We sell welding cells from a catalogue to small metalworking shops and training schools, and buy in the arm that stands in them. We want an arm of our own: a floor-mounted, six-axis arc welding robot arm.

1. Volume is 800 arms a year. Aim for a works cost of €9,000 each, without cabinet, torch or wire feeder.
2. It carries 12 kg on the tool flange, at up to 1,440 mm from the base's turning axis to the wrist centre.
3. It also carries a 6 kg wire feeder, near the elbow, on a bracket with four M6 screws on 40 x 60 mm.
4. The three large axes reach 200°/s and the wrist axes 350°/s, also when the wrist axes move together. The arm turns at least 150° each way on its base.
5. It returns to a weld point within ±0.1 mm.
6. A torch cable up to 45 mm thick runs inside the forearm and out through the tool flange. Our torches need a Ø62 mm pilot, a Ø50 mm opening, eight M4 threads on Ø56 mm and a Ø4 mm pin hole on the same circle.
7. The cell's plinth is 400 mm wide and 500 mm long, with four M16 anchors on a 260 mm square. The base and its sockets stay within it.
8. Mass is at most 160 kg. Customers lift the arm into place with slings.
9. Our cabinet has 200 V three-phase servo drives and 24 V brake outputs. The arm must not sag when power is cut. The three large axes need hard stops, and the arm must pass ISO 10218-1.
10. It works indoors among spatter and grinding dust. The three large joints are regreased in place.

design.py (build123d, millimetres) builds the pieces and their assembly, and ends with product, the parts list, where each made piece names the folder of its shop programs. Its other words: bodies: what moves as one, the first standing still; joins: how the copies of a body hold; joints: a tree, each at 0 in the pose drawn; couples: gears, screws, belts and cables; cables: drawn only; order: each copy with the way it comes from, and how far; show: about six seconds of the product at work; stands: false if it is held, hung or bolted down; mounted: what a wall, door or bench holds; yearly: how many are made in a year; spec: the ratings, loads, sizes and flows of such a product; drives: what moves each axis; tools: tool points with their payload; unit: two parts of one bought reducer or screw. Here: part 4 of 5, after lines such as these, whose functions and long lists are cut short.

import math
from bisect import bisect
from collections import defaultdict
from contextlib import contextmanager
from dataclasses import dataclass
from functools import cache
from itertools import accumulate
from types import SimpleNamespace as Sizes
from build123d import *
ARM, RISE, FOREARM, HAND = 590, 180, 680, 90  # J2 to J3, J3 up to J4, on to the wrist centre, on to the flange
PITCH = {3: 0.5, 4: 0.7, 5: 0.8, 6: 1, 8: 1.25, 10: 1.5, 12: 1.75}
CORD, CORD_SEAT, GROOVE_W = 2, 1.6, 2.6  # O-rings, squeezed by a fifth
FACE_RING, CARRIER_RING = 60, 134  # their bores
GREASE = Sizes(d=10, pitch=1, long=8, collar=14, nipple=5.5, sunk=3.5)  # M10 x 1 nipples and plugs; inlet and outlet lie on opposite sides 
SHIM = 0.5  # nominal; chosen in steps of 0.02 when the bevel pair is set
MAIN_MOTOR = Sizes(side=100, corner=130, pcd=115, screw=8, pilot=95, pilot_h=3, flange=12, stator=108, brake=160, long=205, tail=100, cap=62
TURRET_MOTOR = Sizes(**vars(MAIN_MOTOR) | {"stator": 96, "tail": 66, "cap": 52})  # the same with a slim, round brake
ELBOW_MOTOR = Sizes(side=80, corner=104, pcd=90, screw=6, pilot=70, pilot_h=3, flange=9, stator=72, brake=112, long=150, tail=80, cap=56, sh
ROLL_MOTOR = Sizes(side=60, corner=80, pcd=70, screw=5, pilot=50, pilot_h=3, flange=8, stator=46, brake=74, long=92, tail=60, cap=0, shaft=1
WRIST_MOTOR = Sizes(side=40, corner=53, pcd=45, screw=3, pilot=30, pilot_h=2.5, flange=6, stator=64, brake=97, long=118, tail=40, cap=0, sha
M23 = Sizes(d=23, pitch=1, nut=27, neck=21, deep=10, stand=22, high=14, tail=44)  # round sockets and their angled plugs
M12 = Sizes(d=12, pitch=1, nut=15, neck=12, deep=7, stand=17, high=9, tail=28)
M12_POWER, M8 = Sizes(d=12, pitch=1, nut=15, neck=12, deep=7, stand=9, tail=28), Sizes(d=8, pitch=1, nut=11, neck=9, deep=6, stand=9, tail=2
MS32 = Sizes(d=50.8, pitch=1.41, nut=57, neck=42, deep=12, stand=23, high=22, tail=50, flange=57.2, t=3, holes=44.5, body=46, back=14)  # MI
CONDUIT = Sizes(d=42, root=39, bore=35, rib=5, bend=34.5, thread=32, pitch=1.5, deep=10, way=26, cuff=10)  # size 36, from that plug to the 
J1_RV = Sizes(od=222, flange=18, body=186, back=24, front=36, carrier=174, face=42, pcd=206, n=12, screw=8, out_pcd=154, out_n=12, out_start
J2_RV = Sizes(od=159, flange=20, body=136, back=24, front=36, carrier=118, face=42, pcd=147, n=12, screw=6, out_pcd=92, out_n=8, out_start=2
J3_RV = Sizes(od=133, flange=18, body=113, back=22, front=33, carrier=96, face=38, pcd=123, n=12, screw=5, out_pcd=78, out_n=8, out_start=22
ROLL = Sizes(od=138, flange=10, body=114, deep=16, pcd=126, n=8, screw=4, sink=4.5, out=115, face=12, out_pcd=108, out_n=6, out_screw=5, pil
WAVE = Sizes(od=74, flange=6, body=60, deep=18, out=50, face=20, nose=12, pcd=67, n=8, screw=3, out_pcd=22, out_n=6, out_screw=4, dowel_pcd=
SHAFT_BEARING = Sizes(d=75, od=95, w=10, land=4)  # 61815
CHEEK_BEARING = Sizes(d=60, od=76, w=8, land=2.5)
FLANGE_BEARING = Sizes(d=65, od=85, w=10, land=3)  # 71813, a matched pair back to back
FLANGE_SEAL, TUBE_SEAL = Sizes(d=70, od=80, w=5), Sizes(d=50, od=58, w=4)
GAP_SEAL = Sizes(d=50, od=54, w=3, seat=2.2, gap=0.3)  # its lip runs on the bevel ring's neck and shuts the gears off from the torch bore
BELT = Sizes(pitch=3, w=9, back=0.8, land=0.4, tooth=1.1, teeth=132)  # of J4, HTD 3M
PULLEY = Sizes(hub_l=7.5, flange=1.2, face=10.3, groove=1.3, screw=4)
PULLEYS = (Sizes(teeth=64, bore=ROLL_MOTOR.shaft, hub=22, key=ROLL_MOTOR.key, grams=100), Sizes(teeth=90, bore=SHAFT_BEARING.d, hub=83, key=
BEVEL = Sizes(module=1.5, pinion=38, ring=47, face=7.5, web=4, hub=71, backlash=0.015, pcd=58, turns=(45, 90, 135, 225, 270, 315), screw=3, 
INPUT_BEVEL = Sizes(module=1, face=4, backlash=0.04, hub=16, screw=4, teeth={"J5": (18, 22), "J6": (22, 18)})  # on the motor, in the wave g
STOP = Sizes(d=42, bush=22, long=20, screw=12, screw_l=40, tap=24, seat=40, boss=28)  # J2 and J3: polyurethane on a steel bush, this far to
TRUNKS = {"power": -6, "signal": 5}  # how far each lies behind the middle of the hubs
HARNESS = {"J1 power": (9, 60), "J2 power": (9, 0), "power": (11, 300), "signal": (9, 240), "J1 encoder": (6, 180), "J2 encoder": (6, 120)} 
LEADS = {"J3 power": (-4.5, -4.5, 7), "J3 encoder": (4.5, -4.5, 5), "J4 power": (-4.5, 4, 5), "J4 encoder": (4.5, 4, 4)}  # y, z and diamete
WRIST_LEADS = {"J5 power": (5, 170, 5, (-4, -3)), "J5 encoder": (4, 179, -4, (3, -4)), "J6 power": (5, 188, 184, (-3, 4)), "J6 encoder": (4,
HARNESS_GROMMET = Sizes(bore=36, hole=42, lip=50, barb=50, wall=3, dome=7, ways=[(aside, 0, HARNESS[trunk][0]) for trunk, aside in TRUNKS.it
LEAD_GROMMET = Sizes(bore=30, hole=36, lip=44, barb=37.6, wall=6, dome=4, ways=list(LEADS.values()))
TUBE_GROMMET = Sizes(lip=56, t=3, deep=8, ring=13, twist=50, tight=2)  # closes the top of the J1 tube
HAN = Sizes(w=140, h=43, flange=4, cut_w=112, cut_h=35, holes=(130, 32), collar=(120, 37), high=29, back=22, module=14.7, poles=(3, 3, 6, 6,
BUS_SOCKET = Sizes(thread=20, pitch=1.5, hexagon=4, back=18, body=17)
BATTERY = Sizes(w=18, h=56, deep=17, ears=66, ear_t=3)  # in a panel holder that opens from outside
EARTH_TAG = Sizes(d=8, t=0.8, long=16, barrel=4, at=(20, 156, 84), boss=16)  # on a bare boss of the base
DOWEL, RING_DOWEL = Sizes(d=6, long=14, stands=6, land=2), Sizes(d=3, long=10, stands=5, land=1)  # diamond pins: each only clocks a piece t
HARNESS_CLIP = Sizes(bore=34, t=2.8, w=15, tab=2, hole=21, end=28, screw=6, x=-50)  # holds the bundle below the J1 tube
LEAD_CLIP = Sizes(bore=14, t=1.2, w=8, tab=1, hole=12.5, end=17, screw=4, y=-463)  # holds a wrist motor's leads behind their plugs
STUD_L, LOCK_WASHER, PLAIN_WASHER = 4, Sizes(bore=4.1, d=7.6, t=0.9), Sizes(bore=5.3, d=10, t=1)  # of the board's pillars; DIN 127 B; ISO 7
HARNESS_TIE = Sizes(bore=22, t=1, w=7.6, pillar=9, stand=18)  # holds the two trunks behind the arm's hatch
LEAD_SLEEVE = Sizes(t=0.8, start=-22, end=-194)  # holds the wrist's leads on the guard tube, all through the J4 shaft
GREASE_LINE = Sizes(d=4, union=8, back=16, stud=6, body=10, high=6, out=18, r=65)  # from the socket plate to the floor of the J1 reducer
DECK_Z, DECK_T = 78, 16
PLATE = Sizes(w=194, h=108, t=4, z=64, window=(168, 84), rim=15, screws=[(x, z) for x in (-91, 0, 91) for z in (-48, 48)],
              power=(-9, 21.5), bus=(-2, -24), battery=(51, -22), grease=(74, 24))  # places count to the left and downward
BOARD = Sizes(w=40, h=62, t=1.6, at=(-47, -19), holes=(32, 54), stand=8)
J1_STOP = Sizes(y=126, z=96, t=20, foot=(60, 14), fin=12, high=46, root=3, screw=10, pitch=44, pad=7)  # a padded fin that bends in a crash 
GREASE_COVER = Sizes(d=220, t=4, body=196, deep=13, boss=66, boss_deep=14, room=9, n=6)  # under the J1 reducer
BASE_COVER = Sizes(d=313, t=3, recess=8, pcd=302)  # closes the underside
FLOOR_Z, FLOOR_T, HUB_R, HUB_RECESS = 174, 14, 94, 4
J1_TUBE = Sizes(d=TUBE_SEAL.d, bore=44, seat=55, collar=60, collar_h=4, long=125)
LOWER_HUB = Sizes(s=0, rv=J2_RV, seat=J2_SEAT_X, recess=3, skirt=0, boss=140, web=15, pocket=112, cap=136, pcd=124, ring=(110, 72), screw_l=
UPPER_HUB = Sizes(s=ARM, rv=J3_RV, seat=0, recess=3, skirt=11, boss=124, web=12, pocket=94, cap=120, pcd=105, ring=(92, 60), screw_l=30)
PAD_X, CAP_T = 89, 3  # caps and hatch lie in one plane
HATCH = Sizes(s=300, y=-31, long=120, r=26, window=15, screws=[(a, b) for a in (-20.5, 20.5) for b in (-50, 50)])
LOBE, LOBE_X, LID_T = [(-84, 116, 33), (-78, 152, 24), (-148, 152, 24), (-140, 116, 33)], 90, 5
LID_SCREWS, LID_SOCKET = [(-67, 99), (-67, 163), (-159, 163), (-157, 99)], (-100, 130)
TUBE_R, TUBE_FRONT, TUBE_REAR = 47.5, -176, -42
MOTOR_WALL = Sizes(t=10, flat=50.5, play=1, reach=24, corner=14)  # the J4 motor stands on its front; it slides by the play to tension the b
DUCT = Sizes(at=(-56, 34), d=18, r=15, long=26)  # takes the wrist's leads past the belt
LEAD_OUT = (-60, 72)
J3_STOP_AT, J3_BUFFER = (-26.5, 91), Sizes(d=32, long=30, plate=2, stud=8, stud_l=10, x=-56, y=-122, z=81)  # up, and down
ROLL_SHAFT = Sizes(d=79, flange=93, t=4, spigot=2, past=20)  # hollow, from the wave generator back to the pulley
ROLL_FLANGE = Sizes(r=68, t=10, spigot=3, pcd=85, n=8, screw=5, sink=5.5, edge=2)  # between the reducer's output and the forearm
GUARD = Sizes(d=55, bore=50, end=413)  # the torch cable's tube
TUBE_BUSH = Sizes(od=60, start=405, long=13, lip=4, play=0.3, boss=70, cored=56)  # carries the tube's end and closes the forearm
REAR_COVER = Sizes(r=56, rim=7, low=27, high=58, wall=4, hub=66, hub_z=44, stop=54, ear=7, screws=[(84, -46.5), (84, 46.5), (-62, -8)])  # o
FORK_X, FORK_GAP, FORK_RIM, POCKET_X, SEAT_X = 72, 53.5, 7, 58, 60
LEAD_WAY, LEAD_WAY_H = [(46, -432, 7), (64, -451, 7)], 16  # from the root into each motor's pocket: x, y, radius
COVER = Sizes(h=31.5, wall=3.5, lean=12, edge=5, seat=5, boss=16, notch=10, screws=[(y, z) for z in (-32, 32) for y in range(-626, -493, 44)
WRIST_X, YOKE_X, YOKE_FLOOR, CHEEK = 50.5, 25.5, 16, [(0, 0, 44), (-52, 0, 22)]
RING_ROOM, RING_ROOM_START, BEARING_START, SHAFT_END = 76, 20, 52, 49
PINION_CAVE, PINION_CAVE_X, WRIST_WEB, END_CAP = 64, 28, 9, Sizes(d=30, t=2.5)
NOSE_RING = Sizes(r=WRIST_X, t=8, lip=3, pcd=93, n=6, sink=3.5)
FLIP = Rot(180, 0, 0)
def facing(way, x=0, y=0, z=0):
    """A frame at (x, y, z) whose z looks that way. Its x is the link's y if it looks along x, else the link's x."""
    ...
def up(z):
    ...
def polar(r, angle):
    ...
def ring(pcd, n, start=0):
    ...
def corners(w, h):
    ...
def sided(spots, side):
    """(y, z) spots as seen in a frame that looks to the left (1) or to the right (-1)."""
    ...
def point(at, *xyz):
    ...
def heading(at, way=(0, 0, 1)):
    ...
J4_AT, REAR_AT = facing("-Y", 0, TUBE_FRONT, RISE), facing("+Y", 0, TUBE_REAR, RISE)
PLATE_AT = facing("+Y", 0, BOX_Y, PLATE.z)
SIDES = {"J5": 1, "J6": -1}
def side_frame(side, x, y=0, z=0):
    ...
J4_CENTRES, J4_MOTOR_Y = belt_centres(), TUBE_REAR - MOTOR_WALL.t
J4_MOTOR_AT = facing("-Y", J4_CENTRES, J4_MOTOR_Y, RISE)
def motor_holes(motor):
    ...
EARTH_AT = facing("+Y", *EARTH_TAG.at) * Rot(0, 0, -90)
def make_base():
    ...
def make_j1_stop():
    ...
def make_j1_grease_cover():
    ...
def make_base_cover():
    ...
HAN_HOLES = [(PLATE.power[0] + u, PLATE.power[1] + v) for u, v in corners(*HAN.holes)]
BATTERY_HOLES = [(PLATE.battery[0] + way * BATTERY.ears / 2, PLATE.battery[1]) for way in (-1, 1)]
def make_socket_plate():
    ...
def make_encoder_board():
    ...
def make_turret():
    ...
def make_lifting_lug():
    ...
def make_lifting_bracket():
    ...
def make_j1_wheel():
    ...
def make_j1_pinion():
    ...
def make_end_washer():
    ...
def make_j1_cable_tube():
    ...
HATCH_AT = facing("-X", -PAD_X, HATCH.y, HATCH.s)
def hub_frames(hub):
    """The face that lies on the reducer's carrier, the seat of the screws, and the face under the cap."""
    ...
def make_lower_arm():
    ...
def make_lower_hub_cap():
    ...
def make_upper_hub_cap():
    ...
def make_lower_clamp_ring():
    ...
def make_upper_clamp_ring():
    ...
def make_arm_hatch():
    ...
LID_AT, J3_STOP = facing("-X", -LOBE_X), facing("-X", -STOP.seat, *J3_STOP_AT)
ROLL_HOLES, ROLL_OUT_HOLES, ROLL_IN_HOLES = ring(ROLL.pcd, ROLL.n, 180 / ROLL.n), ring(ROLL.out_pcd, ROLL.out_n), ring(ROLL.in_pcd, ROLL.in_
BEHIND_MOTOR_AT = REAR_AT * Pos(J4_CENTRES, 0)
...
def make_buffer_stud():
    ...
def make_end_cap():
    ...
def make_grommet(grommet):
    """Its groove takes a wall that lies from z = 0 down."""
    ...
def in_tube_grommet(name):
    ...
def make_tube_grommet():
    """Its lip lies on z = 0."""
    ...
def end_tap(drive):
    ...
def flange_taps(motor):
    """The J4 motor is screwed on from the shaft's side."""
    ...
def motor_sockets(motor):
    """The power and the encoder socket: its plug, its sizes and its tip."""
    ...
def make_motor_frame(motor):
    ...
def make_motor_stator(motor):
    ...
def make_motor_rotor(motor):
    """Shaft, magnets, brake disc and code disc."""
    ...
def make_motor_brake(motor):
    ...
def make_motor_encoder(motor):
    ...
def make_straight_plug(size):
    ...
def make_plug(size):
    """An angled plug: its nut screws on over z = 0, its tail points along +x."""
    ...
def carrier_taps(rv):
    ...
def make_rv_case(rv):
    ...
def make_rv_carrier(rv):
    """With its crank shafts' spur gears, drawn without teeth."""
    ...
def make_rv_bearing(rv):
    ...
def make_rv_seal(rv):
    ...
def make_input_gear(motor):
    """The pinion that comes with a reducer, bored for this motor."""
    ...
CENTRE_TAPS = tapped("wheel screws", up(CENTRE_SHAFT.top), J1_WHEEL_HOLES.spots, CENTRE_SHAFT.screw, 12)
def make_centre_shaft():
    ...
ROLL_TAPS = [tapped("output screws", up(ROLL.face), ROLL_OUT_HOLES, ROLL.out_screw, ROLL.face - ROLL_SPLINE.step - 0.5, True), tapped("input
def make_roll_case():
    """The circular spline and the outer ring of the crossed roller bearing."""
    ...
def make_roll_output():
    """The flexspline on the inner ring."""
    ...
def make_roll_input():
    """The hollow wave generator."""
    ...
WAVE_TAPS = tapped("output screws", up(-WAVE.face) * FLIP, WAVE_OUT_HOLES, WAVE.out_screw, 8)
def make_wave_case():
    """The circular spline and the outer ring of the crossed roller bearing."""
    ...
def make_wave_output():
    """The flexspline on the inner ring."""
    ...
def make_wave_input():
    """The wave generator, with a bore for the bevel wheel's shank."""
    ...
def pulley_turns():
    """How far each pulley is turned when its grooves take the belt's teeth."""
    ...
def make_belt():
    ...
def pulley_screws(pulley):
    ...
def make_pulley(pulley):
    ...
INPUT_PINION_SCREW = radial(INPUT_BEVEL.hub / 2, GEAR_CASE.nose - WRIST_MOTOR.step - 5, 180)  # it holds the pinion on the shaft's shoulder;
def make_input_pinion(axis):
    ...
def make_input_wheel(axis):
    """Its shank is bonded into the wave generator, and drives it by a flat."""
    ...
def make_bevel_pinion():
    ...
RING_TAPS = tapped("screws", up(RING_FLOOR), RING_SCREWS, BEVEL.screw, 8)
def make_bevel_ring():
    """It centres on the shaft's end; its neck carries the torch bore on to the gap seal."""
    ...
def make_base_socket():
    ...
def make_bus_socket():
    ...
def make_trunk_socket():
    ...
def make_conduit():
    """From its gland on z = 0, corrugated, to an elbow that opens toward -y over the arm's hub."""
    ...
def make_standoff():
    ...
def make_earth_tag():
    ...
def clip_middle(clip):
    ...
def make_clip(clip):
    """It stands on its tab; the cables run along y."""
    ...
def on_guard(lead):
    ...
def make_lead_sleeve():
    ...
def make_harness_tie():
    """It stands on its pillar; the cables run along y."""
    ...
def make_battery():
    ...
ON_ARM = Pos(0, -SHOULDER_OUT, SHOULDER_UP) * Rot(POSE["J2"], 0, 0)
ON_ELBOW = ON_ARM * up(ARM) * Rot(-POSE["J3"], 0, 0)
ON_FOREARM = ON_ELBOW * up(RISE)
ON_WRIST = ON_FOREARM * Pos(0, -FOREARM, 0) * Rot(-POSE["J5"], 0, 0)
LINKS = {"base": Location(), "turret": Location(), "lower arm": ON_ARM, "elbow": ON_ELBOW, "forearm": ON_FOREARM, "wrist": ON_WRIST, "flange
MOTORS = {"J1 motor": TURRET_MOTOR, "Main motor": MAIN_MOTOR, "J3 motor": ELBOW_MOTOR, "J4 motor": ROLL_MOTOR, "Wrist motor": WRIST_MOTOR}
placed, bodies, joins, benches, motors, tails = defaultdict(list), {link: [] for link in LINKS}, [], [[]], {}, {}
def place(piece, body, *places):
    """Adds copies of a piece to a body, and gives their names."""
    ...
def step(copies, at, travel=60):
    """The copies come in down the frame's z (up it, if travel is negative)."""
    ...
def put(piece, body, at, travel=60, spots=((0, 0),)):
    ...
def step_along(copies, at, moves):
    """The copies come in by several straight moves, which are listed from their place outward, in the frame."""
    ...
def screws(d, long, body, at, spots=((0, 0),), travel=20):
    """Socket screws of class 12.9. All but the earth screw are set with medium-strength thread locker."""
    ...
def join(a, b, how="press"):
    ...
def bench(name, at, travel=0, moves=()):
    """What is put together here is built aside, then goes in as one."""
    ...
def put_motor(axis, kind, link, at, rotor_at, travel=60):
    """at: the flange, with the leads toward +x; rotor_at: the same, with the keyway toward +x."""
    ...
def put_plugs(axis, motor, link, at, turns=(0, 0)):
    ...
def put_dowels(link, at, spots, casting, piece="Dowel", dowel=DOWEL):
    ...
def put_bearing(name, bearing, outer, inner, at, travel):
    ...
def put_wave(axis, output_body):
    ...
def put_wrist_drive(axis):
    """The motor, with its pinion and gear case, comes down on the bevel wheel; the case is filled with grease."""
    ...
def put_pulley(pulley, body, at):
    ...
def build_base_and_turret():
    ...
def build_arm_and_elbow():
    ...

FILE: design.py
def build_roll_drive():
    """The motor drives a hollow shaft by a belt at the elbow's rear, and the shaft drives the sealed reducer in the collar."""
    seat_at, motor_at, belt_at = ON_ELBOW * J4_AT, ON_ELBOW * J4_MOTOR_AT, ON_ELBOW * BEHIND_MOTOR_AT * Rot(0, 0, 180)
    with bench("J4 reducer", seat_at, 180):
        step([*place("J4 reducer case", "elbow", seat_at), *place("J4 reducer output", "forearm", seat_at), *place("J4 reducer input", "J4 input", seat_at)], seat_at)
        put("J4 shaft", "J4 input", seat_at, -30)
        screws(ROLL.in_screw, 10, "J4 input", seat_at * up(SHAFT_FACE - ROLL_SHAFT.t) * FLIP, ROLL_IN_HOLES)
    screws(ROLL.screw, 16, "elbow", seat_at * up(ROLL.flange - ROLL.sink), ROLL_HOLES)
    put_bearing("Shaft bearing", SHAFT_BEARING, "elbow", "J4 input", ON_ELBOW * REAR_AT * up(-SHAFT_BEARING.w), 50)
    pulleys_at = [belt_at * Pos(x, 0) * Rot(0, 0, turn) for x, turn in zip((0, J4_CENTRES), pulley_turns())]
    put_pulley(PULLEYS[1], "J4 input", pulleys_at[1])
    with bench("J4 motor", motor_at, moves=J4_MOTOR_PATH):  # it comes in from the side, with its shaft in front of the wall, and is then drawn back
        put_motor("J4", "J4 motor", "elbow", motor_at * Rot(0, 0, -90), pulleys_at[0] * up(-MOTOR_WALL.t) * FLIP)
    put("Plain washer", "elbow", belt_at, 20, motor_holes(ROLL_MOTOR))
    screws(ROLL_MOTOR.screw, 20, "elbow", belt_at * up(PLAIN_WASHER.t), motor_holes(ROLL_MOTOR))
    put_pulley(PULLEYS[0], "J4 rotor", pulleys_at[0])
    benches[-1].append({"put": place("J4 belt", "elbow", belt_at * up(PULLEY.hub_l + PULLEY.flange + (PULLEY.face - BELT.w) / 2)), "in_place": "wound"})
    put_plugs("J4", ROLL_MOTOR, "elbow", motor_at * Rot(0, 0, -90))


def build_wrist():
    flange_at, cheek_at = ON_WRIST * J6_AT, ON_WRIST * side_frame(-1, WRIST_X - CHEEK_BEARING.w)
    put("Wrist", "wrist", ON_WRIST)
    put_dowels("wrist", ON_WRIST * side_frame(1, WAVE_FACE_X), WAVE_DOWELS, "Wrist-1")
    join(put_bearing("Cheek bearing", CHEEK_BEARING, "wrist", "forearm", cheek_at, 30)[0], "Wrist-1")
    join(put("Gap seal", "wrist", flange_at * up(RING_ROOM_START - GAP_SEAL.seat), 80), "Wrist-1")
    for at in RING_PORTS:
        put("Drain plug", "wrist", ON_WRIST * at * up(-GREASE.sunk), 30)
    with bench("flange", flange_at, 100):
        put("Flange shaft", "flange", flange_at)
        put_dowels("flange", flange_at * FLANGE_DOWELS.at, RING_DOWELS, "Flange shaft-1", "Ring dowel", RING_DOWEL)
        for z in (BEARING_START + FLANGE_BEARING.w, BEARING_START):
            put_bearing("Flange bearing", FLANGE_BEARING, "wrist", "flange", flange_at * up(z), -60)
        put("Ring shim", "flange", flange_at * up(BEARING_START - SHIM), -30)
        put("Bevel ring", "flange", flange_at, -60)
        screws(BEVEL.screw, 30, "flange", flange_at * up(HAND - BEVEL.sink), RING_SCREWS)
    with bench("flange retainer", flange_at, 40):
        put("Flange retainer", "wrist", ON_WRIST * RING_AT)
        join(put("Flange seal", "wrist", ON_WRIST * RING_AT * up(NOSE_RING.t - NOSE_RING.lip - FLANGE_SEAL.w), -30), "Flange retainer-1")
    screws(3, 12, "wrist", ON_WRIST * RING_AT * up(NOSE_RING.t - NOSE_RING.sink), NOSE_HOLES)


def build_forearm():
    case_at = ON_ELBOW * J4_AT
    with bench("forearm", case_at, 120):
        put("Forearm", "forearm", ON_FOREARM)
        join(put("Tube bush", "forearm", ON_FOREARM * BUSH_AT * FLIP, -220), "Forearm-1")
        put("Forearm flange", "forearm", case_at, -30)
        screws(ROLL_FLANGE.screw, 16, "forearm", case_at * up(ROLL.face + ROLL_FLANGE.sink) * FLIP, ROOT_SCREWS)
        with bench("wrist", case_at, 150):
            build_wrist()
        with bench("J5 reducer", ON_WRIST * facing("+X"), 70):
            put_wave("J5", "wrist")
        screws(WAVE.out_screw, 16, "wrist", ON_WRIST * facing("-X", WAVE_FACE_X - WRIST_WEB), WAVE_OUT_HOLES, 110)
        cap_at = ON_WRIST * side_frame(-1, YOKE_X)
        join(put("End cap", "wrist", cap_at, 70), "Wrist-1")
        with bench("J6 reducer", cap_at, 70):
            put_wave("J6", "J6 pinion")
            put("Pinion shim", "J6 pinion", ON_WRIST * side_frame(-1, WAVE_FACE_X - SHIM), -30)
            put("Bevel pinion", "J6 pinion", ON_WRIST * side_frame(-1, 0), -30)
            screws(WAVE.out_screw, 10, "J6 pinion", ON_WRIST * facing("+X", BEVEL.web - WAVE_FACE_X), WAVE_OUT_HOLES)
        for axis in SIDES:
            put_wrist_drive(axis)
    for spot in ROLL_OUT_HOLES:  # they come in from the side, round the root
        step_along(place(f"Screw M{ROLL.out_screw}x12", "forearm", case_at * Pos(*spot, FLANGE_FRONT - ROLL_FLANGE.sink)), case_at, [(0, 0, 22), (*spot, 0)])
    with bench("guard tube", ON_ELBOW * REAR_AT, GUARD_L + 30):
        put("Rear cover", "elbow", ON_ELBOW * REAR_AT)
        join(put("Guard tube", "elbow", ON_ELBOW * REAR_AT * up(REAR_COVER.stop) * FLIP, 70), "Rear cover-1", "glue")
        # The wrist's leads are taped and coiled on the tube, and go in with it
        join(put("Lead sleeve", "elbow", ON_ELBOW * facing("-Y", 0, LEAD_SLEEVE.start, RISE), GUARD.end + 20), "Guard tube-1", "glue")
    screws(4, 12, "elbow", ON_ELBOW * REAR_AT * up(REAR_COVER.rim - 1.5), REAR_COVER.screws, 60)


def close_up():
    """Covers, caps and sockets, once the cables are in."""
    # Covers, lid, hatch and socket plate lie on a bead of liquid gasket, which isn't drawn
    for side in SIDES.values():
        put("Lead clip", "forearm", ON_FOREARM * side_frame(side, SEAT_X, LEAD_CLIP.y) * Rot(0, 0, 90 * side), 30)
        screws(LEAD_CLIP.screw, 6, "forearm", ON_FOREARM * side_frame(side, SEAT_X + LEAD_CLIP.tab, *CLIP_SCREW))
        put("Side cover", "forearm", ON_FOREARM * side_frame(side, FORK_X), 50)
        screws(4, 12, "forearm", ON_FOREARM * side_frame(side, FORK_X + COVER.seat), COVER.screws)
    lid_at = ON_ELBOW * LID_AT * up(LID_T)
    with bench("elbow lid", lid_at, 40):
        put("Elbow lid", "elbow", ON_ELBOW * facing("+X", -LOBE_X - LID_T))
        put("Trunk socket", "elbow", lid_at, 40, sided([LID_SOCKET], -1))
        screws(4, 8, "elbow", lid_at * up(MS32.t), sided(TRUNK_SCREWS, -1))
    screws(4, 12, "elbow", lid_at, sided(LID_SCREWS, -1))
    for hub, cap in ((LOWER_HUB, "Lower hub cap"), (UPPER_HUB, "Upper hub cap")):
        cap_at = ON_ARM * hub_frames(hub)[2]
        with bench(cap.lower(), cap_at, 30):
            put(cap, "lower arm", cap_at)
            join(put("Harness grommet", "lower arm", cap_at * up(CAP_T), 20), f"{cap}-1", "snap")
        screws(4, 10, "lower arm", cap_at * up(CAP_T), ring(hub.pcd, 4, 45))
    y, z = LID_SOCKET
    with bench("trunk plug", plug_at := lid_at * Pos(y, -z, MS32.stand) * Rot(0, 0, math.degrees(math.atan2(z, -y))), 20):
        put("Trunk plug", "elbow", plug_at)
        tails["trunks"] = plug_at * facing("+X", MS32.tail, 0, MS32.high)
        put("Conduit", "elbow", tails["trunks"], 20)
    with bench("arm hatch", ON_ARM * HATCH_AT, 60):
        put("Arm hatch", "lower arm", ON_ARM * HATCH_AT)
        put("Harness tie", "lower arm", ON_ARM * HATCH_AT * FLIP, 30)
        screws(4, 10, "lower arm", ON_ARM * HATCH_AT * up(CAP_T))
    screws(4, 10, "lower arm", ON_ARM * HATCH_AT * up(CAP_T), HATCH.screws)
    put("Earth tag", "base", EARTH_AT, 70)
    put("Lock washer", "base", EARTH_AT * up(EARTH_TAG.t), 70)
    screws(4, 8, "base", EARTH_AT * up(EARTH_TAG.t + LOCK_WASHER.t), travel=60)
    face_at = PLATE_AT * up(PLATE.t)
    with bench("socket plate", PLATE_AT, 60):
        put("Socket plate", "base", PLATE_AT)
        put("Base socket", "base", face_at * Pos(*PLATE.power), 50)
        screws(4, 8, "base", face_at * up(HAN.flange), HAN_HOLES, 30)
        put("Bus socket", "base", face_at * Pos(*PLATE.bus), 40)
        put("Line nipple", "base", face_at * Pos(*PLATE.grease), 40)
        put("Standoff", "base", BOARD_AT * up(-BOARD.stand), 30, corners(*BOARD.holes))
        put("Encoder board", "base", BOARD_AT, 30)
        screws(3, 6, "base", BOARD_AT * up(BOARD.t), corners(*BOARD.holes))
        put("Battery", "base", face_at * Pos(*PLATE.battery) * Rot(0, 0, 90), 40)
        screws(3, 6, "base", face_at * up(BATTERY.ear_t), BATTERY_HOLES)
    screws(5, 12, "base", face_at, PLATE.screws)


J4_MOTOR_PATH = [(0, 0, 3.5), (15, 0, 7), (3, 0, 0), (0, 0, 21), (80, 0, 0)]
BOARD_AT = PLATE_AT * Pos(*BOARD.at) * FLIP * Rot(0, 0, -90) * up(BOARD.stand)
LINE_ELBOW_AT = facing("-Z", GREASE_LINE.r, 0, DECK_Z - DECK_T - GREASE_COVER.deep) * Rot(0, 0, -90)
build_base_and_turret()
build_arm_and_elbow()
build_roll_drive()
build_forearm()
close_up()


# ================================================================ cables
BEND = 3.2  # least radius, in diameters
BOW = 98  # how far the harness swings out in the base
TUBE_RING = 11  # the circle on which the cables enter the J1 tube
COIL = Sizes(r=32.3, turns=6, pitch=20, bend=18, start=-222, stagger=4.4)  # round the guard tube: from end to end of J4 it closes to 30 and opens to 35
PLUG_H = 10  # a plug's height over the board
HEADERS = {"bus": (1.25, 19), "battery": (-8, 8), "J2": (0, -1), "J1": (0, -9), "trunk": (0, -18)}


def cable(d, finish="black rubber", **runs):
    """Corners link by link, each rounded. A corner with a radius of its own is a free loop from the link before."""
    stops = [(link.replace("_", " "), (LINKS[link.replace("_", " ")] * Pos(*p[:3])).position, p[3:]) for link, run in runs.items() for p in run]
    through = [(stops[0][0], stops[0][1], stops[1][1] - stops[0][1])]
    for (before, a, _), (link, b, loop), (_, c, _) in zip(stops, stops[1:], stops[2:]):
        come, go, r = (b - a).normalized(), (c - b).normalized(), loop[0] if loop else BEND * d
        turn = math.radians(come.get_angle(go))
        start, inward, parts = b - come * r * math.tan(turn / 2), (go - come * come.dot(go)).normalized() if turn > 0.01 else Vector(), 1 if loop else math.ceil(turn / 0.9)
        for k in range(0 if turn > 0.2 else parts, parts + 1):
            t = turn * k / max(parts, 1)
            through.append((before if loop and not k else link, start + come * r * math.sin(t) + inward * r * (1 - math.cos(t)), come * math.cos(t) + inward * math.sin(t)))
    through.append((stops[-1][0], stops[-1][1], stops[-1][1] - stops[-2][1]))
    return {"d": d, "finish": finish, "through": [[link, [round(v, 2) for v in at], [round(v, 4) for v in way.normalized()]] for link, at, way in through]}


def into_plug(key, link, out):
    return [point(LINKS[link].inverse() * tails[key], 0, 0, s) for s in (out, 0)]


def off_board(header, out, aside=0):
    return [point(BOARD_AT * Pos(aside, 0), *HEADERS[header], BOARD.t + PLUG_H + s) for s in (0, out)]


def off_socket(u, v, out):
    return [point(PLATE_AT * Pos(*PLATE.power), u, v, PLATE.t - HAN.back - s) for s in (0, out)]


def under_deck(name):
    """In a bow round the right of the base, which lets the socket plate come off; through the clip on the base cover; and up into the J1 tube."""
    (u, v), middle = polar(TUBE_RING, HARNESS[name][1]), BASE_COVER.recess + clip_middle(HARNESS_CLIP)
    return [(v - BOW, 77 - v, middle - u), (v - BOW, v, middle - u), (u, v, middle - u)]


def over_tube(name, z):
    return [(*in_tube_grommet(name), FLOOR_Z - TUBE_GROMMET.deep - 6), (*in_tube_grommet(name), z)]


def motor_cable(name, start, high, *corners_on_turret, out):
    return cable(HARNESS[name][0], base=[*start, *under_deck(name)], turret=[*over_tube(name, high), *corners_on_turret, *into_plug(name, "turret", out)])


def trunk(name, start, rear, out):
    """Up the J1 tube, in at the lower hub, along the inside of the arm, and from the upper hub through the conduit to the elbow's plug."""
    aside, in_conduit = TRUNKS[name], ON_ELBOW.inverse() * tails["trunks"]
    return cable(HARNESS[name][0], base=[*start, *under_deck(name)], turret=[*over_tube(name, 262), (6 - out, rear, 272)],
                 lower_arm=[(-out, aside, 0, out - PAD_X - CAP_T - HARNESS_GROMMET.dome), (-62, aside, 0), (HARNESS_TIE.stand + HARNESS_TIE.t + HARNESS_TIE.bore / 2 - PAD_X, aside + HATCH.y + 1, HATCH.s), (-68, aside, ARM)],
                 elbow=[(*point(in_conduit, -aside, 0, math.hypot(*LID_SOCKET) - MS32.tail), CONDUIT.bend), point(in_conduit, -aside, 0, -CONDUIT.deep - 2)])


def off_lid(dy, dz, x):
    y, z = LID_SOCKET
    return [(MS32.back - LOBE_X, y + dy, z + dz), (x, y + dy, z + dz)]


def elbow_lead(name, dy, dz, x, out):
    """Across the elbow, out through its grommet and into the J3 or the J4 motor's plug."""
    u, v, d = LEADS[name]
    y, z = LEAD_OUT[0] + u, LEAD_OUT[1] + v
    return cable(d, elbow=[*off_lid(dy, dz, 20), (22, y, z), (x, y, z), *into_plug(name, "elbow", out)])


def coil(name):
    """The turns that give J4 its slack, as (point, direction) in the forearm: the lead swings out of the tube's line, winds round it and swings back."""
    _, start, end, _ = WRIST_LEADS[name]
    lean, y = math.atan2(math.tau * COIL.r, COIL.pitch), COIL.start + COIL.stagger * list(WRIST_LEADS).index(name)
    swing = [(COIL.bend * (1 - math.cos(t)), COIL.bend * math.sin(t), t) for t in (0, lean / 2, lean)]
    (u0, v0, _), around, count = swing[-1], math.radians(end - start + 360 * COIL.turns) * COIL.r, 8 * COIL.turns
    along = 2 * v0 + (around - 2 * u0) / math.tan(lean)
    flat = [*swing, *[(u0 + (around - 2 * u0) * k / count, v0 + (along - 2 * v0) * k / count, lean) for k in range(1, count)], *[(around - u, along - v, t) for u, v, t in swing[::-1]]]
    turns = [math.radians(start) + u / COIL.r for u, _, _ in flat]
    return [((COIL.r * math.cos(a), y - v, COIL.r * math.sin(a)), (-math.sin(a) * math.sin(t), -math.cos(t), math.cos(a) * math.sin(t))) for a, (_, v, t) in zip(turns, flat)]


def wrist_lead(name, dy, dz):
    """Back through the duct, forward along the guard tube through J4, coiled round it in the forearm's root, and through a clip to the motor's plug."""
    (d, _, _, (du, dv)), side, (x, z), turns = WRIST_LEADS[name], SIDES[name[:2]], on_guard(name), coil(name)
    plug, (duct_x, duct_z), back = into_plug(name, "forearm", 0)[1], (DUCT.at[0] + du, RISE - DUCT.at[1] + dv), TUBE_REAR + REAR_COVER.hub_z - 4
    (u, v, w), (x0, y0, _), (x1, y1, _), level = turns[-1][0], *LEAD_WAY, 0.35 * plug[2]
    fixed = cable(d, elbow=[*off_lid(dy, dz, duct_x), (duct_x, TUBE_REAR - DUCT.long - 2, duct_z), (duct_x, back, duct_z), (x, back, RISE + z), (x, LEAD_SLEEVE.end, RISE + z)])
    moving = cable(d, forearm=[(u, v, w), (u, v - 6, w), (side * (x0 - 4), 6 - TUBE_BUSH.start, level), (side * x0, y0, level), (plug[0], y1 - 1, level), plug])
    wound = [["elbow" if 2 * k < len(turns) else "forearm", point(ON_FOREARM, *at), heading(ON_FOREARM, way)] for k, (at, way) in enumerate(turns[:-1])]
    return {**fixed, "through": [*fixed["through"], *wound, *moving["through"]]}


def battery_lead(finish, aside):
    return cable(1.6, finish, base=[*[point(PLATE_AT * Pos(*PLATE.battery), -20, -5 + aside, -s) for s in (BATTERY.deep - PLATE.t, 40)], *off_board("battery", 20.4, aside)[::-1]])

CABLES = [
    motor_cable("J1 power", off_socket(36, 0, 44), 215, out=22),
    motor_cable("J2 power", off_socket(22, 0, 36), 250, (116, -64, 286), out=76),
    motor_cable("J1 encoder", [*off_board("J1", 14), (-52, 144, 46)], 250, (35, 42, 295), out=26),
    motor_cable("J2 encoder", [*off_board("J2", 14), (-43, 146, 46)], 235, (60, -20, 250), (118, -76, 290), out=110),
    trunk("power", off_socket(0, 0, 28), -52, 150),
    trunk("signal", [*off_board("trunk", 17), (-63, 142, 44)], -36, 139),
    elbow_lead("J3 power", -8, -14, 104, 25), elbow_lead("J3 encoder", 4, -16, 72, 36), elbow_lead("J4 power", -4, -5, J4_CENTRES, 22), elbow_lead("J4 encoder", 8, -6, J4_CENTRES, 32),
    wrist_lead("J5 power", -6, 8), wrist_lead("J5 encoder", -6, 2), wrist_lead("J6 power", -2, 16), wrist_lead("J6 encoder", -9, 15),
    cable(4, "grey plastic", base=[*[point(PLATE_AT, *PLATE.bus, -BUS_SOCKET.back - s) for s in (0, 15)], *off_board("bus", 13.4)[::-1]]),
    battery_lead("red plastic", -1.25), battery_lead("black plastic", 1.25),
    cable(3, "green plastic", base=[*off_socket(48, -10, 24), point(EARTH_AT, -31, 48, 5), point(EARTH_AT, 0, 48, 2), point(EARTH_AT, 0, EARTH_TAG.long, 2)]),
    cable(GREASE_LINE.d, "black plastic", base=[*[point(PLATE_AT, *PLATE.grease, PLATE.t - GREASE_LINE.back - s) for s in (0, 70)], (112, 70, 40), *[point(LINE_ELBOW_AT, GREASE_LINE.out + s, 0, GREASE_LINE.high) for s in (20, 0)]]),
]


if __name__ == "__main__":
    assembly = Compound(children=[
        *[at * make_base() for at in placed["Base"]],  # Base
        *[at * make_j1_grease_cover() for at in placed["J1 grease cover"]],  # J1 grease cover
        *[at * make_j1_wheel() for at in placed["J1 wheel"]],  # J1 wheel
        *[at * make_turret() for at in placed["Turret"]],  # Turret
        *[at * make_j1_cable_tube() for at in placed["J1 cable tube"]],  # J1 cable tube
        *[at * make_j1_pinion() for at in placed["J1 pinion"]],  # J1 pinion
        *[at * make_end_washer() for at in placed["End washer"]],  # End washer
        *[at * make_lifting_lug() for at in placed["Lifting lug"]],  # Lifting lug
        *[at * make_lifting_bracket() for at in placed["Lifting bracket"]],  # Lifting bracket
        *[at * make_lower_arm() for at in placed["Lower arm"]],  # Lower arm
        *[at * make_elbow() for at in placed["Elbow"]],  # Elbow
        *[at * make_j4_shaft() for at in placed["J4 shaft"]],  # J4 shaft
        *[at * make_forearm() for at in placed["Forearm"]],  # Forearm
        *[at * make_forearm_flange() for at in placed["Forearm flange"]],  # Forearm flange
        *[at * make_wrist() for at in placed["Wrist"]],  # Wrist
        *[at * make_flange_shaft() for at in placed["Flange shaft"]],  # Flange shaft
        *[at * make_ring_shim() for at in placed["Ring shim"]],  # Ring shim
        *[at * make_pinion_shim() for at in placed["Pinion shim"]],  # Pinion shim
        *[at * make_j1_stop() for at in placed["J1 stop"]],  # J1 stop
        *[at * make_lower_clamp_ring() for at in placed["Lower clamp ring"]],  # Lower clamp ring
        *[at * make_upper_clamp_ring() for at in placed["Upper clamp ring"]],  # Upper clamp ring
        *[at * make_tube_bush() for at in placed["Tube bush"]],  # Tube bush
        *[at * make_flange_retainer() for at in placed["Flange retainer"]],  # Flange retainer
        *[at * make_wrist_gear_case() for at in placed["Wrist gear case"]],  # Wrist gear case
        *[at * make_rear_cover() for at in placed["Rear cover"]],  # Rear cover
        *[at * make_guard_tube() for at in placed["Guard tube"]],  # Guard tube
        *[at * make_side_cover() for at in placed["Side cover"]],  # Side cover
        *[at * make_elbow_lid() for at in placed["Elbow lid"]],  # Elbow lid
        *[at * make_lower_hub_cap() for at in placed["Lower hub cap"]],  # Lower hub cap
        *[at * make_upper_hub_cap() for at in placed["Upper hub cap"]],  # Upper hub cap
        *[at * make_arm_hatch() for at in placed["Arm hatch"]],  # Arm hatch
        *[at * make_socket_plate() for at in placed["Socket plate"]],  # Socket plate
        *[at * make_encoder_board() for at in placed["Encoder board"]],  # Encoder board
        *[at * make_base_cover() for at in placed["Base cover"]],  # Base cover
        *[at * make_stop_bush() for at in placed["Stop bush"]],  # Stop bush
        *[at * make_stop_sleeve() for at in placed["Stop sleeve"]],  # Stop sleeve
        *[at * make_stop_pad() for at in placed["Stop pad"]],  # Stop pad
        *[at * make_j3_buffer() for at in placed["J3 buffer"]],  # J3 buffer
        *[at * make_buffer_stud() for at in placed["Buffer stud"]],  # Buffer stud
        *[at * make_centre_shaft() for at in placed["J1 centre shaft"]],  # J1 centre shaft
        *[at * make_rv_case(J1_RV) for at in placed["J1 reducer case"]],  # J1 reducer case
        *[at * make_rv_carrier(J1_RV) for at in placed["J1 reducer carrier"]],  # J1 reducer carrier
        *[at * make_rv_seal(J1_RV) for at in placed["J1 reducer seal"]],  # J1 reducer seal
        *[at * make_rv_bearing(J1_RV) for at in placed["J1 reducer bearing"]],  # J1 reducer bearing
        *[at * make_lip_seal(TUBE_SEAL) for at in placed["Tube seal"]],  # Tube seal
        *[at * make_o_ring(J1_RV.body) for at in placed["O-ring 186"]],  # O-ring 186
        *[at * make_o_ring(CARRIER_RING) for at in placed["O-ring 134"]],  # O-ring 134
        *[at * make_grease_nipple() for at in placed["Grease nipple"]],  # Grease nipple
        *[at * make_line_nipple() for at in placed["Line nipple"]],  # Line nipple
        *[at * make_line_elbow() for at in placed["Line elbow"]],  # Line elbow
        *[at * make_drain_plug() for at in placed["Drain plug"]],  # Drain plug
        *[at * make_o_ring(FACE_RING) for at in placed["O-ring 60"]],  # O-ring 60
        *[at * make_motor_frame(MAIN_MOTOR) for at in placed["Main motor frame"]],  # Main motor frame
        *[at * make_motor_stator(MAIN_MOTOR) for at in placed["Main motor stator"]],  # Main motor stator
        *[at * make_motor_brake(MAIN_MOTOR) for at in placed["Main motor brake"]],  # Main motor brake
        *[at * make_motor_encoder(MAIN_MOTOR) for at in placed["Main motor encoder"]],  # Main motor encoder
        *[at * make_motor_rotor(MAIN_MOTOR) for at in placed["Main motor rotor"]],  # Main motor rotor
        *[at * make_motor_frame(TURRET_MOTOR) for at in placed["J1 motor frame"]],  # J1 motor frame
        *[at * make_motor_stator(TURRET_MOTOR) for at in placed["J1 motor stator"]],  # J1 motor stator
        *[at * make_motor_brake(TURRET_MOTOR) for at in placed["J1 motor brake"]],  # J1 motor brake
        *[at * make_motor_encoder(TURRET_MOTOR) for at in placed["J1 motor encoder"]],  # J1 motor encoder
        *[at * make_motor_rotor(TURRET_MOTOR) for at in placed["J1 motor rotor"]],  # J1 motor rotor
        *[at * make_key(MAIN_MOTOR) for at in placed["Key 6"]],  # Key 6
        *[at * make_plug(M23) for at in placed["Power plug"]],  # Power plug
        *[at * make_plug(M12) for at in placed["Encoder plug"]],  # Encoder plug
        *[at * make_straight_plug(M12_POWER) for at in placed["Small power plug"]],  # Small power plug
        *[at * make_straight_plug(M8) for at in placed["Small encoder plug"]],  # Small encoder plug
        *[at * make_plug(MS32) for at in placed["Trunk plug"]],  # Trunk plug
        *[at * make_conduit() for at in placed["Conduit"]],  # Conduit
        *[at * make_input_gear(MAIN_MOTOR) for at in placed["J2 input gear"]],  # J2 input gear
        *[at * make_rv_case(J2_RV) for at in placed["J2 reducer case"]],  # J2 reducer case
        *[at * make_rv_carrier(J2_RV) for at in placed["J2 reducer carrier"]],  # J2 reducer carrier
        *[at * make_rv_seal(J2_RV) for at in placed["J2 reducer seal"]],  # J2 reducer seal
        *[at * make_rv_bearing(J2_RV) for at in placed["J2 reducer bearing"]],  # J2 reducer bearing
        *[at * make_o_ring(J2_RV.body - 2 * CORD) for at in placed["O-ring 132"]],  # O-ring 132
        *[at * make_input_gear(ELBOW_MOTOR) for at in placed["J3 input gear"]],  # J3 input gear
        *[at * make_rv_case(J3_RV) for at in placed["J3 reducer case"]],  # J3 reducer case
        *[at * make_rv_carrier(J3_RV) for at in placed["J3 reducer carrier"]],  # J3 reducer carrier
        *[at * make_rv_seal(J3_RV) for at in placed["J3 reducer seal"]],  # J3 reducer seal
        *[at * make_rv_bearing(J3_RV) for at in placed["J3 reducer bearing"]],  # J3 reducer bearing
        *[at * make_o_ring(J3_RV.body - 2 * CORD) for at in placed["O-ring 109"]],  # O-ring 109
        *[at * make_motor_frame(ELBOW_MOTOR) for at in placed["J3 motor frame"]],  # J3 motor frame
        *[at * make_motor_stator(ELBOW_MOTOR) for at in placed["J3 motor stator"]],  # J3 motor stator
        *[at * make_motor_brake(ELBOW_MOTOR) for at in placed["J3 motor brake"]],  # J3 motor brake
        *[at * make_motor_encoder(ELBOW_MOTOR) for at in placed["J3 motor encoder"]],  # J3 motor encoder
        *[at * make_motor_rotor(ELBOW_MOTOR) for at in placed["J3 motor rotor"]],  # J3 motor rotor
        *[at * make_grommet(LEAD_GROMMET) for at in placed["Lead grommet"]],  # Lead grommet
        *[at * make_dowel(DOWEL) for at in placed["Dowel"]],  # Dowel
        *[at * make_dowel(RING_DOWEL) for at in placed["Ring dowel"]],  # Ring dowel
        *[at * make_roll_case() for at in placed["J4 reducer case"]],  # J4 reducer case
        *[at * make_roll_output() for at in placed["J4 reducer output"]],  # J4 reducer output
        *[at * make_roll_input() for at in placed["J4 reducer input"]],  # J4 reducer input
        *[at * make_key(ROLL_MOTOR) for at in placed["Key 5"]],  # Key 5
        *[at * make_key(WRIST_MOTOR) for at in placed["Key 3"]],  # Key 3
        *[at * make_motor_frame(ROLL_MOTOR) for at in placed["J4 motor frame"]],  # J4 motor frame
        *[at * make_motor_stator(ROLL_MOTOR) for at in placed["J4 motor stator"]],  # J4 motor stator
        *[at * make_motor_brake(ROLL_MOTOR) for at in placed["J4 motor brake"]],  # J4 motor brake
        *[at * make_motor_encoder(ROLL_MOTOR) for at in placed["J4 motor encoder"]],  # J4 motor encoder
        *[at * make_motor_rotor(ROLL_MOTOR) for at in placed["J4 motor rotor"]],  # J4 motor rotor
        *[at * make_outer_ring(SHAFT_BEARING) for at in placed["Shaft bearing outer ring"]],  # Shaft bearing outer ring
        *[at * make_inner_ring(SHAFT_BEARING) for at in placed["Shaft bearing inner ring"]],  # Shaft bearing inner ring
        *[at * make_outer_ring(CHEEK_BEARING) for at in placed["Cheek bearing outer ring"]],  # Cheek bearing outer ring
        *[at * make_inner_ring(CHEEK_BEARING) for at in placed["Cheek bearing inner ring"]],  # Cheek bearing inner ring
        *[at * make_outer_ring(FLANGE_BEARING) for at in placed["Flange bearing outer ring"]],  # Flange bearing outer ring
        *[at * make_inner_ring(FLANGE_BEARING) for at in placed["Flange bearing inner ring"]],  # Flange bearing inner ring
        *[at * make_bevel_ring() for at in placed["Bevel ring"]],  # Bevel ring
        *[at * make_lip_seal(FLANGE_SEAL) for at in placed["Flange seal"]],  # Flange seal
        *[at * make_gap_seal() for at in placed["Gap seal"]],  # Gap seal
        *[at * make_wave_case() for at in placed["Strain wave case"]],  # Strain wave case
        *[at * make_wave_output() for at in placed["Strain wave output"]],  # Strain wave output
        *[at * make_wave_input() for at in placed["Strain wave input"]],  # Strain wave input
        *[at * make_pulley(PULLEYS[0]) for at in placed["Pulley 64"]],  # Pulley 64
        *[at * make_pulley(PULLEYS[1]) for at in placed["Pulley 90"]],  # Pulley 90
        *[at * make_end_cap() for at in placed["End cap"]],  # End cap
        *[at * make_input_pinion("J5") for at in placed["J5 bevel pinion"]],  # J5 bevel pinion
        *[at * make_input_wheel("J5") for at in placed["J5 bevel wheel"]],  # J5 bevel wheel
        *[at * make_input_pinion("J6") for at in placed["J6 bevel pinion"]],  # J6 bevel pinion
        *[at * make_input_wheel("J6") for at in placed["J6 bevel wheel"]],  # J6 bevel wheel
        *[at * make_bevel_pinion() for at in placed["Bevel pinion"]],  # Bevel pinion
        *[at * make_motor_frame(WRIST_MOTOR) for at in placed["Wrist motor frame"]],  # Wrist motor frame
        *[at * make_motor_stator(WRIST_MOTOR) for at in placed["Wrist motor stator"]],  # Wrist motor stator
        *[at * make_motor_brake(WRIST_MOTOR) for at in placed["Wrist motor brake"]],  # Wrist motor brake
        *[at * make_motor_encoder(WRIST_MOTOR) for at in placed["Wrist motor encoder"]],  # Wrist motor encoder
        *[at * make_motor_rotor(WRIST_MOTOR) for at in placed["Wrist motor rotor"]],  # Wrist motor rotor
        *[at * make_belt() for at in placed["J4 belt"]],  # J4 belt
        *[at * make_bus_socket() for at in placed["Bus socket"]],  # Bus socket
        *[at * make_trunk_socket() for at in placed["Trunk socket"]],  # Trunk socket
        *[at * make_tube_grommet() for at in placed["Tube grommet"]],  # Tube grommet
        *[at * make_grommet(HARNESS_GROMMET) for at in placed["Harness grommet"]],  # Harness grommet
        *[at * make_harness_tie() for at in placed["Harness tie"]],  # Harness tie
        *[at * make_base_socket() for at in placed["Base socket"]],  # Base socket
        *[at * make_standoff() for at in placed["Standoff"]],  # Standoff
        *[at * make_earth_tag() for at in placed["Earth tag"]],  # Earth tag
        *[at * make_lock_washer() for at in placed["Lock washer"]],  # Lock washer
        *[at * make_plain_washer() for at in placed["Plain washer"]],  # Plain washer
        *[at * make_battery() for at in placed["Battery"]],  # Battery
        *[at * make_clip(HARNESS_CLIP) for at in placed["Harness clip"]],  # Harness clip
        *[at * make_clip(LEAD_CLIP) for at in placed["Lead clip"]],  # Lead clip
        *[at * make_lead_sleeve() for at in placed["Lead sleeve"]],  # Lead sleeve
        *[at * make_nut() for at in placed["Nut"]],  # Nut
        *[at * make_button_screw() for at in placed["Button screw"]],  # Button screw
        *[at * make_screw(3, 6) for at in placed["Screw M3x6"]],  # Screw M3x6
        *[at * make_screw(3, 10) for at in placed["Screw M3x10"]],  # Screw M3x10
        *[at * make_screw(3, 12) for at in placed["Screw M3x12"]],  # Screw M3x12
        *[at * make_screw(3, 16) for at in placed["Screw M3x16"]],  # Screw M3x16
        *[at * make_screw(3, 30) for at in placed["Screw M3x30"]],  # Screw M3x30
        *[at * make_set_screw(4, 4) for at in placed["Set screw M4x4"]],  # Set screw M4x4
        *[at * make_screw(4, 6) for at in placed["Screw M4x6"]],  # Screw M4x6
        *[at * make_screw(4, 8) for at in placed["Screw M4x8"]],  # Screw M4x8
        *[at * make_screw(4, 10) for at in placed["Screw M4x10"]],  # Screw M4x10
        *[at * make_screw(4, 12) for at in placed["Screw M4x12"]],  # Screw M4x12
        *[at * make_screw(4, 16) for at in placed["Screw M4x16"]],  # Screw M4x16
        *[at * make_screw(5, 12) for at in placed["Screw M5x12"]],  # Screw M5x12
        *[at * make_screw(5, 16) for at in placed["Screw M5x16"]],  # Screw M5x16
        *[at * make_screw(5, 30) for at in placed["Screw M5x30"]],  # Screw M5x30
        *[at * make_screw(5, 20) for at in placed["Screw M5x20"]],  # Screw M5x20
        *[at * make_screw(6, 16) for at in placed["Screw M6x16"]],  # Screw M6x16
        *[at * make_screw(6, 20) for at in placed["Screw M6x20"]],  # Screw M6x20
        *[at * make_screw(6, 30) for at in placed["Screw M6x30"]],  # Screw M6x30
        *[at * make_screw(8, 20) for at in placed["Screw M8x20"]],  # Screw M8x20
        *[at * make_screw(8, 25) for at in placed["Screw M8x25"]],  # Screw M8x25
        *[at * make_screw(8, 30) for at in placed["Screw M8x30"]],  # Screw M8x30
        *[at * make_screw(8, 60) for at in placed["Screw M8x60"]],  # Screw M8x60
        *[at * make_screw(10, 30) for at in placed["Screw M10x30"]],  # Screw M10x30
        *[at * make_screw(10, 35) for at in placed["Screw M10x35"]],  # Screw M10x35
        *[at * make_screw(12, 40) for at in placed["Screw M12x40"]],  # Screw M12x40
    ])

WHITE, BLACK, YELLOW = "#f1f0ea paint", "#1b1c1d paint", "#f2a900 paint"
IRON, DUCTILE, CAST_ALLOY, ALLOY, MILD, GEAR_STEEL, SHAFT_STEEL = "cast iron", "ductile iron", "aluminium A356", "aluminium 6061-T6", "mild steel S235", "case-hardening steel 16MnCr5", "alloy steel 42CrMo4"
CARBON_STEEL, STAINLESS, ACETAL = "steel C45", "stainless steel 304", "acetal (POM)"
# The A356 castings are heat treated to T6 before they are machined, and the large castings are deburred by hand before they are painted, for which there are no steps
MADE = {
    "Base": (IRON, WHITE), "Base cover": (MILD, WHITE), "J1 grease cover": (ALLOY, "aluminium"), "Socket plate": (MILD, WHITE), "Encoder board": ("FR4", "green plastic"), "Turret": (DUCTILE, WHITE), "Lifting lug": (MILD, YELLOW), "Lifting bracket": (MILD, YELLOW),
    "J1 wheel": (GEAR_STEEL, "steel"), "J1 pinion": (GEAR_STEEL, "steel"), "End washer": (MILD, "blackened steel"), "J1 cable tube": (CARBON_STEEL, "blackened steel"),
    "Lower arm": (CAST_ALLOY, WHITE), "Lower hub cap": (ALLOY, WHITE), "Upper hub cap": (ALLOY, WHITE), "Arm hatch": (ALLOY, WHITE),
    "Elbow": (CAST_ALLOY, WHITE), "Elbow lid": (ALLOY, WHITE), "J4 shaft": (ALLOY, "aluminium"), "Forearm flange": (ALLOY, WHITE), "Rear cover": (CAST_ALLOY, WHITE), "Guard tube": ("aluminium 6063-T6", "aluminium"),
    "Forearm": (CAST_ALLOY, WHITE), "Side cover": (CAST_ALLOY, WHITE), "Wrist gear case": (ALLOY, "aluminium"),
    "Wrist": (CAST_ALLOY, WHITE), "Flange shaft": (SHAFT_STEEL, "blackened steel"), "Flange retainer": (ALLOY, WHITE), "Ring shim": (STAINLESS, "steel"), "Pinion shim": (STAINLESS, "steel"),
    "J1 stop": (SHAFT_STEEL, "blackened steel"), "Lower clamp ring": (CARBON_STEEL, "blackened steel"), "Upper clamp ring": (CARBON_STEEL, "blackened steel"),
    "Tube bush": (ACETAL, "black plastic"),
}
MOTOR_NAMES = {"J1 motor": "AC servo motor 200 V 1.5 kW, 4.8 N m, 100 mm flange, slim tail", "Main motor": "AC servo motor 200 V 1.5 kW, 4.8 N m, 100 mm flange", "J3 motor": "AC servo motor 200 V 750 W, 2.4 N m, 80 mm flange",
               "J4 motor": "AC servo motor 200 V 200 W, 0.64 N m, 60 mm flange", "Wrist motor": "AC servo motor 200 V 150 W, 0.48 N m, 40 mm flange"}
REDUCERS = {"J1": (J1_RV, "hollow cycloidal reducer, size 50"), "J2": (J2_RV, "cycloidal reducer, size 42"), "J3": (J3_RV, "cycloidal reducer, size 25")}


def bought(name, material, finish, grams, threads=()):
    return {"bought": name, "material": material, "finish": finish, "grams": round(grams, 1), **({"threads": list(threads)} if threads else {})}


def motor_pieces(kind):
    motor, name = MOTORS[kind], f"{MOTOR_NAMES[kind]}, with 24 V brake and absolute encoder"
    power, signal = (thread(True, size.d, size.pitch, at, 0, -size.deep - 2) for _, size, at in motor_sockets(motor))
    box = 0.1 if motor is ROLL_MOTOR else 0  # the lead box's share
    parts = {"frame": ("aluminium", BLACK, 0.22, flange_taps(motor).threads() if motor is ROLL_MOTOR else ()), "stator": ("copper", "copper", 0.34 - box, ()), "rotor": ("steel", "steel", 0.18, end_tap(motor).threads() if motor.cap else ()),
             "brake": ("steel", BLACK, 0.22, power if motor.cap else ()), "encoder": ("aluminium", BLACK, 0.04 + box, signal if motor.cap else power + signal)}
    return {f"{kind} {part}": bought(name, material, finish, 1000 * motor.kg * share, threads) for part, (material, finish, share, threads) in parts.items()}


def reducer_pieces(axis):
    rv, name = REDUCERS[axis][0], f"{REDUCERS[axis][1]}, {REDUCERS[axis][0].ratio} to 1"
    input_part = {"J1 centre shaft": bought(name, "steel", "steel", 1950, CENTRE_TAPS.threads())} if rv is J1_RV else {f"{axis} input gear": bought(name, "steel", "steel", 200)}
    return {f"{axis} reducer case": bought(name, "steel", WHITE, 330 * rv.kg), f"{axis} reducer carrier": bought(name, "steel", "steel", 570 * rv.kg, carrier_taps(rv).threads()),
            f"{axis} reducer bearing": bought(name, "bearing steel", "ground steel", 1.7 * rv.carrier), f"{axis} reducer seal": bought(name, "rubber NBR", "black rubber", 0.1 * rv.carrier), **input_part}


def bearing_pieces(piece, kind, bearing):
    name, grams = f"{kind} {bearing.d} x {bearing.od} x {bearing.w}", 0.0025 * (bearing.od**2 - bearing.d**2) * bearing.w
    return {f"{piece} {side} ring": bought(name, "bearing steel", "ground steel", grams) for side in ("outer", "inner")}


def seal_piece(seal):
    return bought(f"rotary shaft seal {seal.d} x {seal.od} x {seal.w}, NBR", "rubber NBR", "black rubber", 0.1 * seal.od)


def plug_piece(name, size, grams, gland=()):
    return bought(f"{name}, keyed", "zinc", BLACK, grams, [*thread(False, size.d, size.pitch, Location(), 0, -size.deep), *gland])


def input_bevel_pieces(axis):
    names = [f"bevel gear, module {INPUT_BEVEL.module}, {teeth} teeth, hardened and lapped with its mate" for teeth in INPUT_BEVEL.teeth[axis]]
    return {f"{axis} bevel pinion": bought(f"{names[0]}, keyed hub", GEAR_STEEL, "steel", 42, thread(False, INPUT_BEVEL.screw, PITCH[INPUT_BEVEL.screw], INPUT_PINION_SCREW, 0, -4)),
            f"{axis} bevel wheel": bought(f"{names[1]}, shank with a flat", GEAR_STEEL, "steel", {"J5": 16, "J6": 9}[axis])}


ROLL_NAME = f"sealed large-bore strain wave reducer with crossed roller bearing, {ROLL.bore} mm hollow input, {ROLL.ratio} to 1"
WAVE_NAME = f"strain wave reducer with crossed roller bearing, high-torque size 17, {WAVE.ratio} to 1, 21 N m"
STOP_NAME = f"polyurethane buffer bonded to a steel bush, {STOP.screw} x {STOP.d} x {STOP.long}, 90 Shore A"
BUFFER_NAME = f"polyurethane buffer {J3_BUFFER.d} x {J3_BUFFER.long} on a steel plate with an M{J3_BUFFER.stud} stud, 90 Shore A"
BEVEL_NAME = f"hardened and lapped with its mate to {2 * BEVEL.backlash} backlash"
COVER_SCREWS = ("Screw M4x12", "Screw M5x12")  # zinc flake coated, as they lie in the open
TRUNK_NAME = "MIL-DTL-5015 insert 32-7, 35 contacts, 500 V, 7 x 23 A and 28 x 13 A"
PIECES = {
    **{piece: {"folder": piece.lower().replace(" ", "_"), "material": material, "finish": finish} for piece, (material, finish) in MADE.items()},
    **{piece: data for kind in MOTORS for piece, data in motor_pieces(kind).items()},
    **{piece: data for axis in REDUCERS for piece, data in reducer_pieces(axis).items()},
    "J4 reducer case": bought(ROLL_NAME, "steel", WHITE, 670), "J4 reducer output": bought(ROLL_NAME, "steel", "steel", 630, ROLL_TAPS[0].threads()), "J4 reducer input": bought(ROLL_NAME, "steel", "steel", 250, ROLL_TAPS[1].threads()),
    "Strain wave case": bought(WAVE_NAME, "steel", "blackened steel", 300), "Strain wave output": bought(WAVE_NAME, "steel", "steel", 200, WAVE_TAPS.threads()), "Strain wave input": bought(WAVE_NAME, "steel", "steel", 80),
    "Bevel pinion": bought(f"bevel gear, module {BEVEL.module}, {BEVEL.pinion} teeth, {BEVEL_NAME}", GEAR_STEEL, "steel", 111),
    "Bevel ring": bought(f"bevel gear, module {BEVEL.module}, {BEVEL.ring} teeth, {BEVEL_NAME}", GEAR_STEEL, "steel", 370, RING_TAPS.threads()),
    **input_bevel_pieces("J5"), **input_bevel_pieces("J6"),
    **{f"Pulley {pulley.teeth}": bought(f"timing pulley HTD 3M, {pulley.teeth} teeth, {BELT.w} mm belt, bore {pulley.bore}{' with keyway' * bool(pulley.key)}", "aluminium 6061", "aluminium", pulley.grams,
                                        [t for at in pulley_screws(pulley) for t in thread(False, PULLEY.screw, PITCH[PULLEY.screw], at, 0, -4)]) for pulley in PULLEYS},
    "J4 belt": {**bought(f"timing belt HTD 3M, {BELT.w} wide, {BELT.teeth * BELT.pitch} long, {BELT.teeth} teeth", "rubber", "black rubber", 8), "flexible": True},
    **bearing_pieces("Shaft bearing", "sealed ball bearing 61815,", SHAFT_BEARING), **bearing_pieces("Cheek bearing", "sealed thin section bearing", CHEEK_BEARING), **bearing_pieces("Flange bearing", "angular contact ball bearing 71813, matched for light preload,", FLANGE_BEARING),
    "Flange seal": seal_piece(FLANGE_SEAL), "Tube seal": seal_piece(TUBE_SEAL),
    "End cap": bought(f"rubber-covered end cap {END_CAP.d} x {END_CAP.t}, NBR", "rubber NBR", "black rubber", 3),
    "Gap seal": bought(f"axial lip seal {GAP_SEAL.d} x {GAP_SEAL.od} x {GAP_SEAL.w}, NBR", "rubber NBR", "black rubber", 0.8),
    **{f"O-ring {bore}": {"bought": f"ORING {bore}x{CORD}"} for bore in (FACE_RING, CARRIER_RING, J1_RV.body, J2_RV.body - 2 * CORD, J3_RV.body - 2 * CORD)},
    **{f"Key {drive.key}": bought(f"round-ended shaft key, {drive.key} x {drive.key} x {drive.key_l}", "steel C45", "bright steel", 0.0073 * drive.key**2 * drive.key_l) for drive in (MAIN_MOTOR, ROLL_MOTOR, WRIST_MOTOR)},
    **{piece: bought(f"diamond locating pin {dowel.d} x {dowel.long}, hardened and ground, press-fit shank", "bearing steel", "ground steel", 0.0052 * dowel.d**2 * dowel.long) for piece, dowel in (("Dowel", DOWEL), ("Ring dowel", RING_DOWEL))},
    "Grease nipple": bought("cone-head grease nipple, M10 x 1", "zinc steel", "zinc steel", 6.1, thread(True, GREASE.d, GREASE.pitch, Location(), 0, -GREASE.nipple)),
    "Line nipple": bought(f"cone-head grease nipple, M10 x 1, with a union for {GREASE_LINE.d} mm tube", "zinc steel", "zinc steel", 10, thread(True, GREASE.d, GREASE.pitch, Location(), 0, -GREASE.nipple)),
    "Line elbow": bought(f"elbow union for {GREASE_LINE.d} mm grease tube, M{GREASE_LINE.stud} stud", "brass", "nickel", 15, thread(True, GREASE_LINE.stud, PITCH[GREASE_LINE.stud], Location(), 0, GREASE_COVER.room - GREASE_COVER.deep)),
    "Drain plug": bought("screw plug DIN908 M10x1, steel, hexagon socket 5", MILD, "zinc steel", 7.3, thread(True, GREASE.d, GREASE.pitch, Location(), 0, -GREASE.long)),
    "Stop bush": bought(STOP_NAME, "steel C45", "zinc steel", 41), "Stop sleeve": bought(STOP_NAME, "TPU", "#e9e6d8 plastic", 23),
    "Buffer stud": bought(BUFFER_NAME, "steel", "zinc steel", 16.5, thread(True, J3_BUFFER.stud, PITCH[J3_BUFFER.stud], Location(), 0, -J3_BUFFER.stud_l)), "J3 buffer": bought(BUFFER_NAME, "TPU", "#e9e6d8 plastic", 27),
    "Stop pad": bought(f"polyurethane pad {J1_STOP.t} x {J1_STOP.t} x {J1_STOP.pad}, 90 Shore A", "TPU", "#e9e6d8 plastic", 3.4),
    **{piece: {**bought(f"split rubber grommet for a {size.hole} mm hole, {size.wall} mm panel, {len(size.ways)} cables", "rubber", "#e4e3dc rubber", 0.25 * size.hole), "flexible": True}
       for piece, size in (("Harness grommet", HARNESS_GROMMET), ("Lead grommet", LEAD_GROMMET))},
    "Tube grommet": {**bought(f"split rubber sealing insert for a {J1_TUBE.bore} mm bore, {len(HARNESS)} cables", "rubber", "black rubber", 19), "flexible": True},
    "Power plug": plug_piece("angled power plug M23 x 1, 5 poles and earth, 630 V 30 A", M23, 110), "Encoder plug": plug_piece("angled signal plug M12 x 1, 5 poles", M12, 22),
    "Small power plug": plug_piece("straight power plug M12 x 1, M-coded, 5 poles and earth, 630 V 8 A", M12_POWER, 18), "Small encoder plug": plug_piece("straight signal plug M8 x 1, 5 poles", M8, 8),
    "Trunk plug": plug_piece(f"angled plug, {TRUNK_NAME}", MS32, 230, thread(False, CONDUIT.thread, CONDUIT.pitch, facing("+X", MS32.tail, 0, MS32.high), 0, -CONDUIT.deep - 2)),
    "Conduit": bought(f"corrugated conduit, size 36, with an M{CONDUIT.thread} gland and a 90 degree elbow", "PA6", "black plastic", 60, thread(True, CONDUIT.thread, CONDUIT.pitch, Location(), 0, -CONDUIT.deep)),
    "Trunk socket": bought(f"flanged socket, {TRUNK_NAME}, keyed", "aluminium", BLACK, 110, thread(True, MS32.d, MS32.pitch, Location(), MS32.stand, MS32.stand - MS32.deep - 2)),
    "Bus socket": bought("circular signal socket M23, 9 poles, screw-in M20 x 1.5, keyed", "zinc", "nickel", 55, thread(True, BUS_SOCKET.thread, BUS_SOCKET.pitch, Location(), 0, -PLATE.t - 3)),
    "Base socket": bought("heavy-duty bulkhead socket, size 24B, keyed, 500 V: two 3-pole 40 A modules, four 6-pole 16 A modules and earth", "aluminium", "grey paint", 420),
    "Standoff": bought(f"brass board pillar with stud, M3 x {BOARD.stand} + {STUD_L}", "brass", "brass", 1.7, thread(True, 3, PITCH[3], Location(), 0, -STUD_L) + thread(False, 3, PITCH[3], Location(), BOARD.stand, BOARD.stand - 6)),
    **{piece: bought(f"P-clip {clip.bore} mm, band {clip.w} wide, rubber-lined steel, M{clip.screw}", "zinc steel", "zinc steel", grams) for piece, clip, grams in (("Harness clip", HARNESS_CLIP, 23), ("Lead clip", LEAD_CLIP, 2.5))},
    "Lead sleeve": {**bought(f"self-adhesive PVC harness wrap, {LEAD_SLEEVE.start - LEAD_SLEEVE.end} wide", "PVC", "black plastic", 33), "flexible": True},
    "Button screw": {"bought": "ISO7380 M6x12"}, "Nut": {"bought": "ISO4032 M6"}, "Plain washer": {"bought": "ISO7089 M5"},
    "Lock washer": bought(f"spring lock washer M4, DIN 127 B, {LOCK_WASHER.bore} x {LOCK_WASHER.d} x {LOCK_WASHER.t}", "zinc steel", "zinc steel", 0.2),
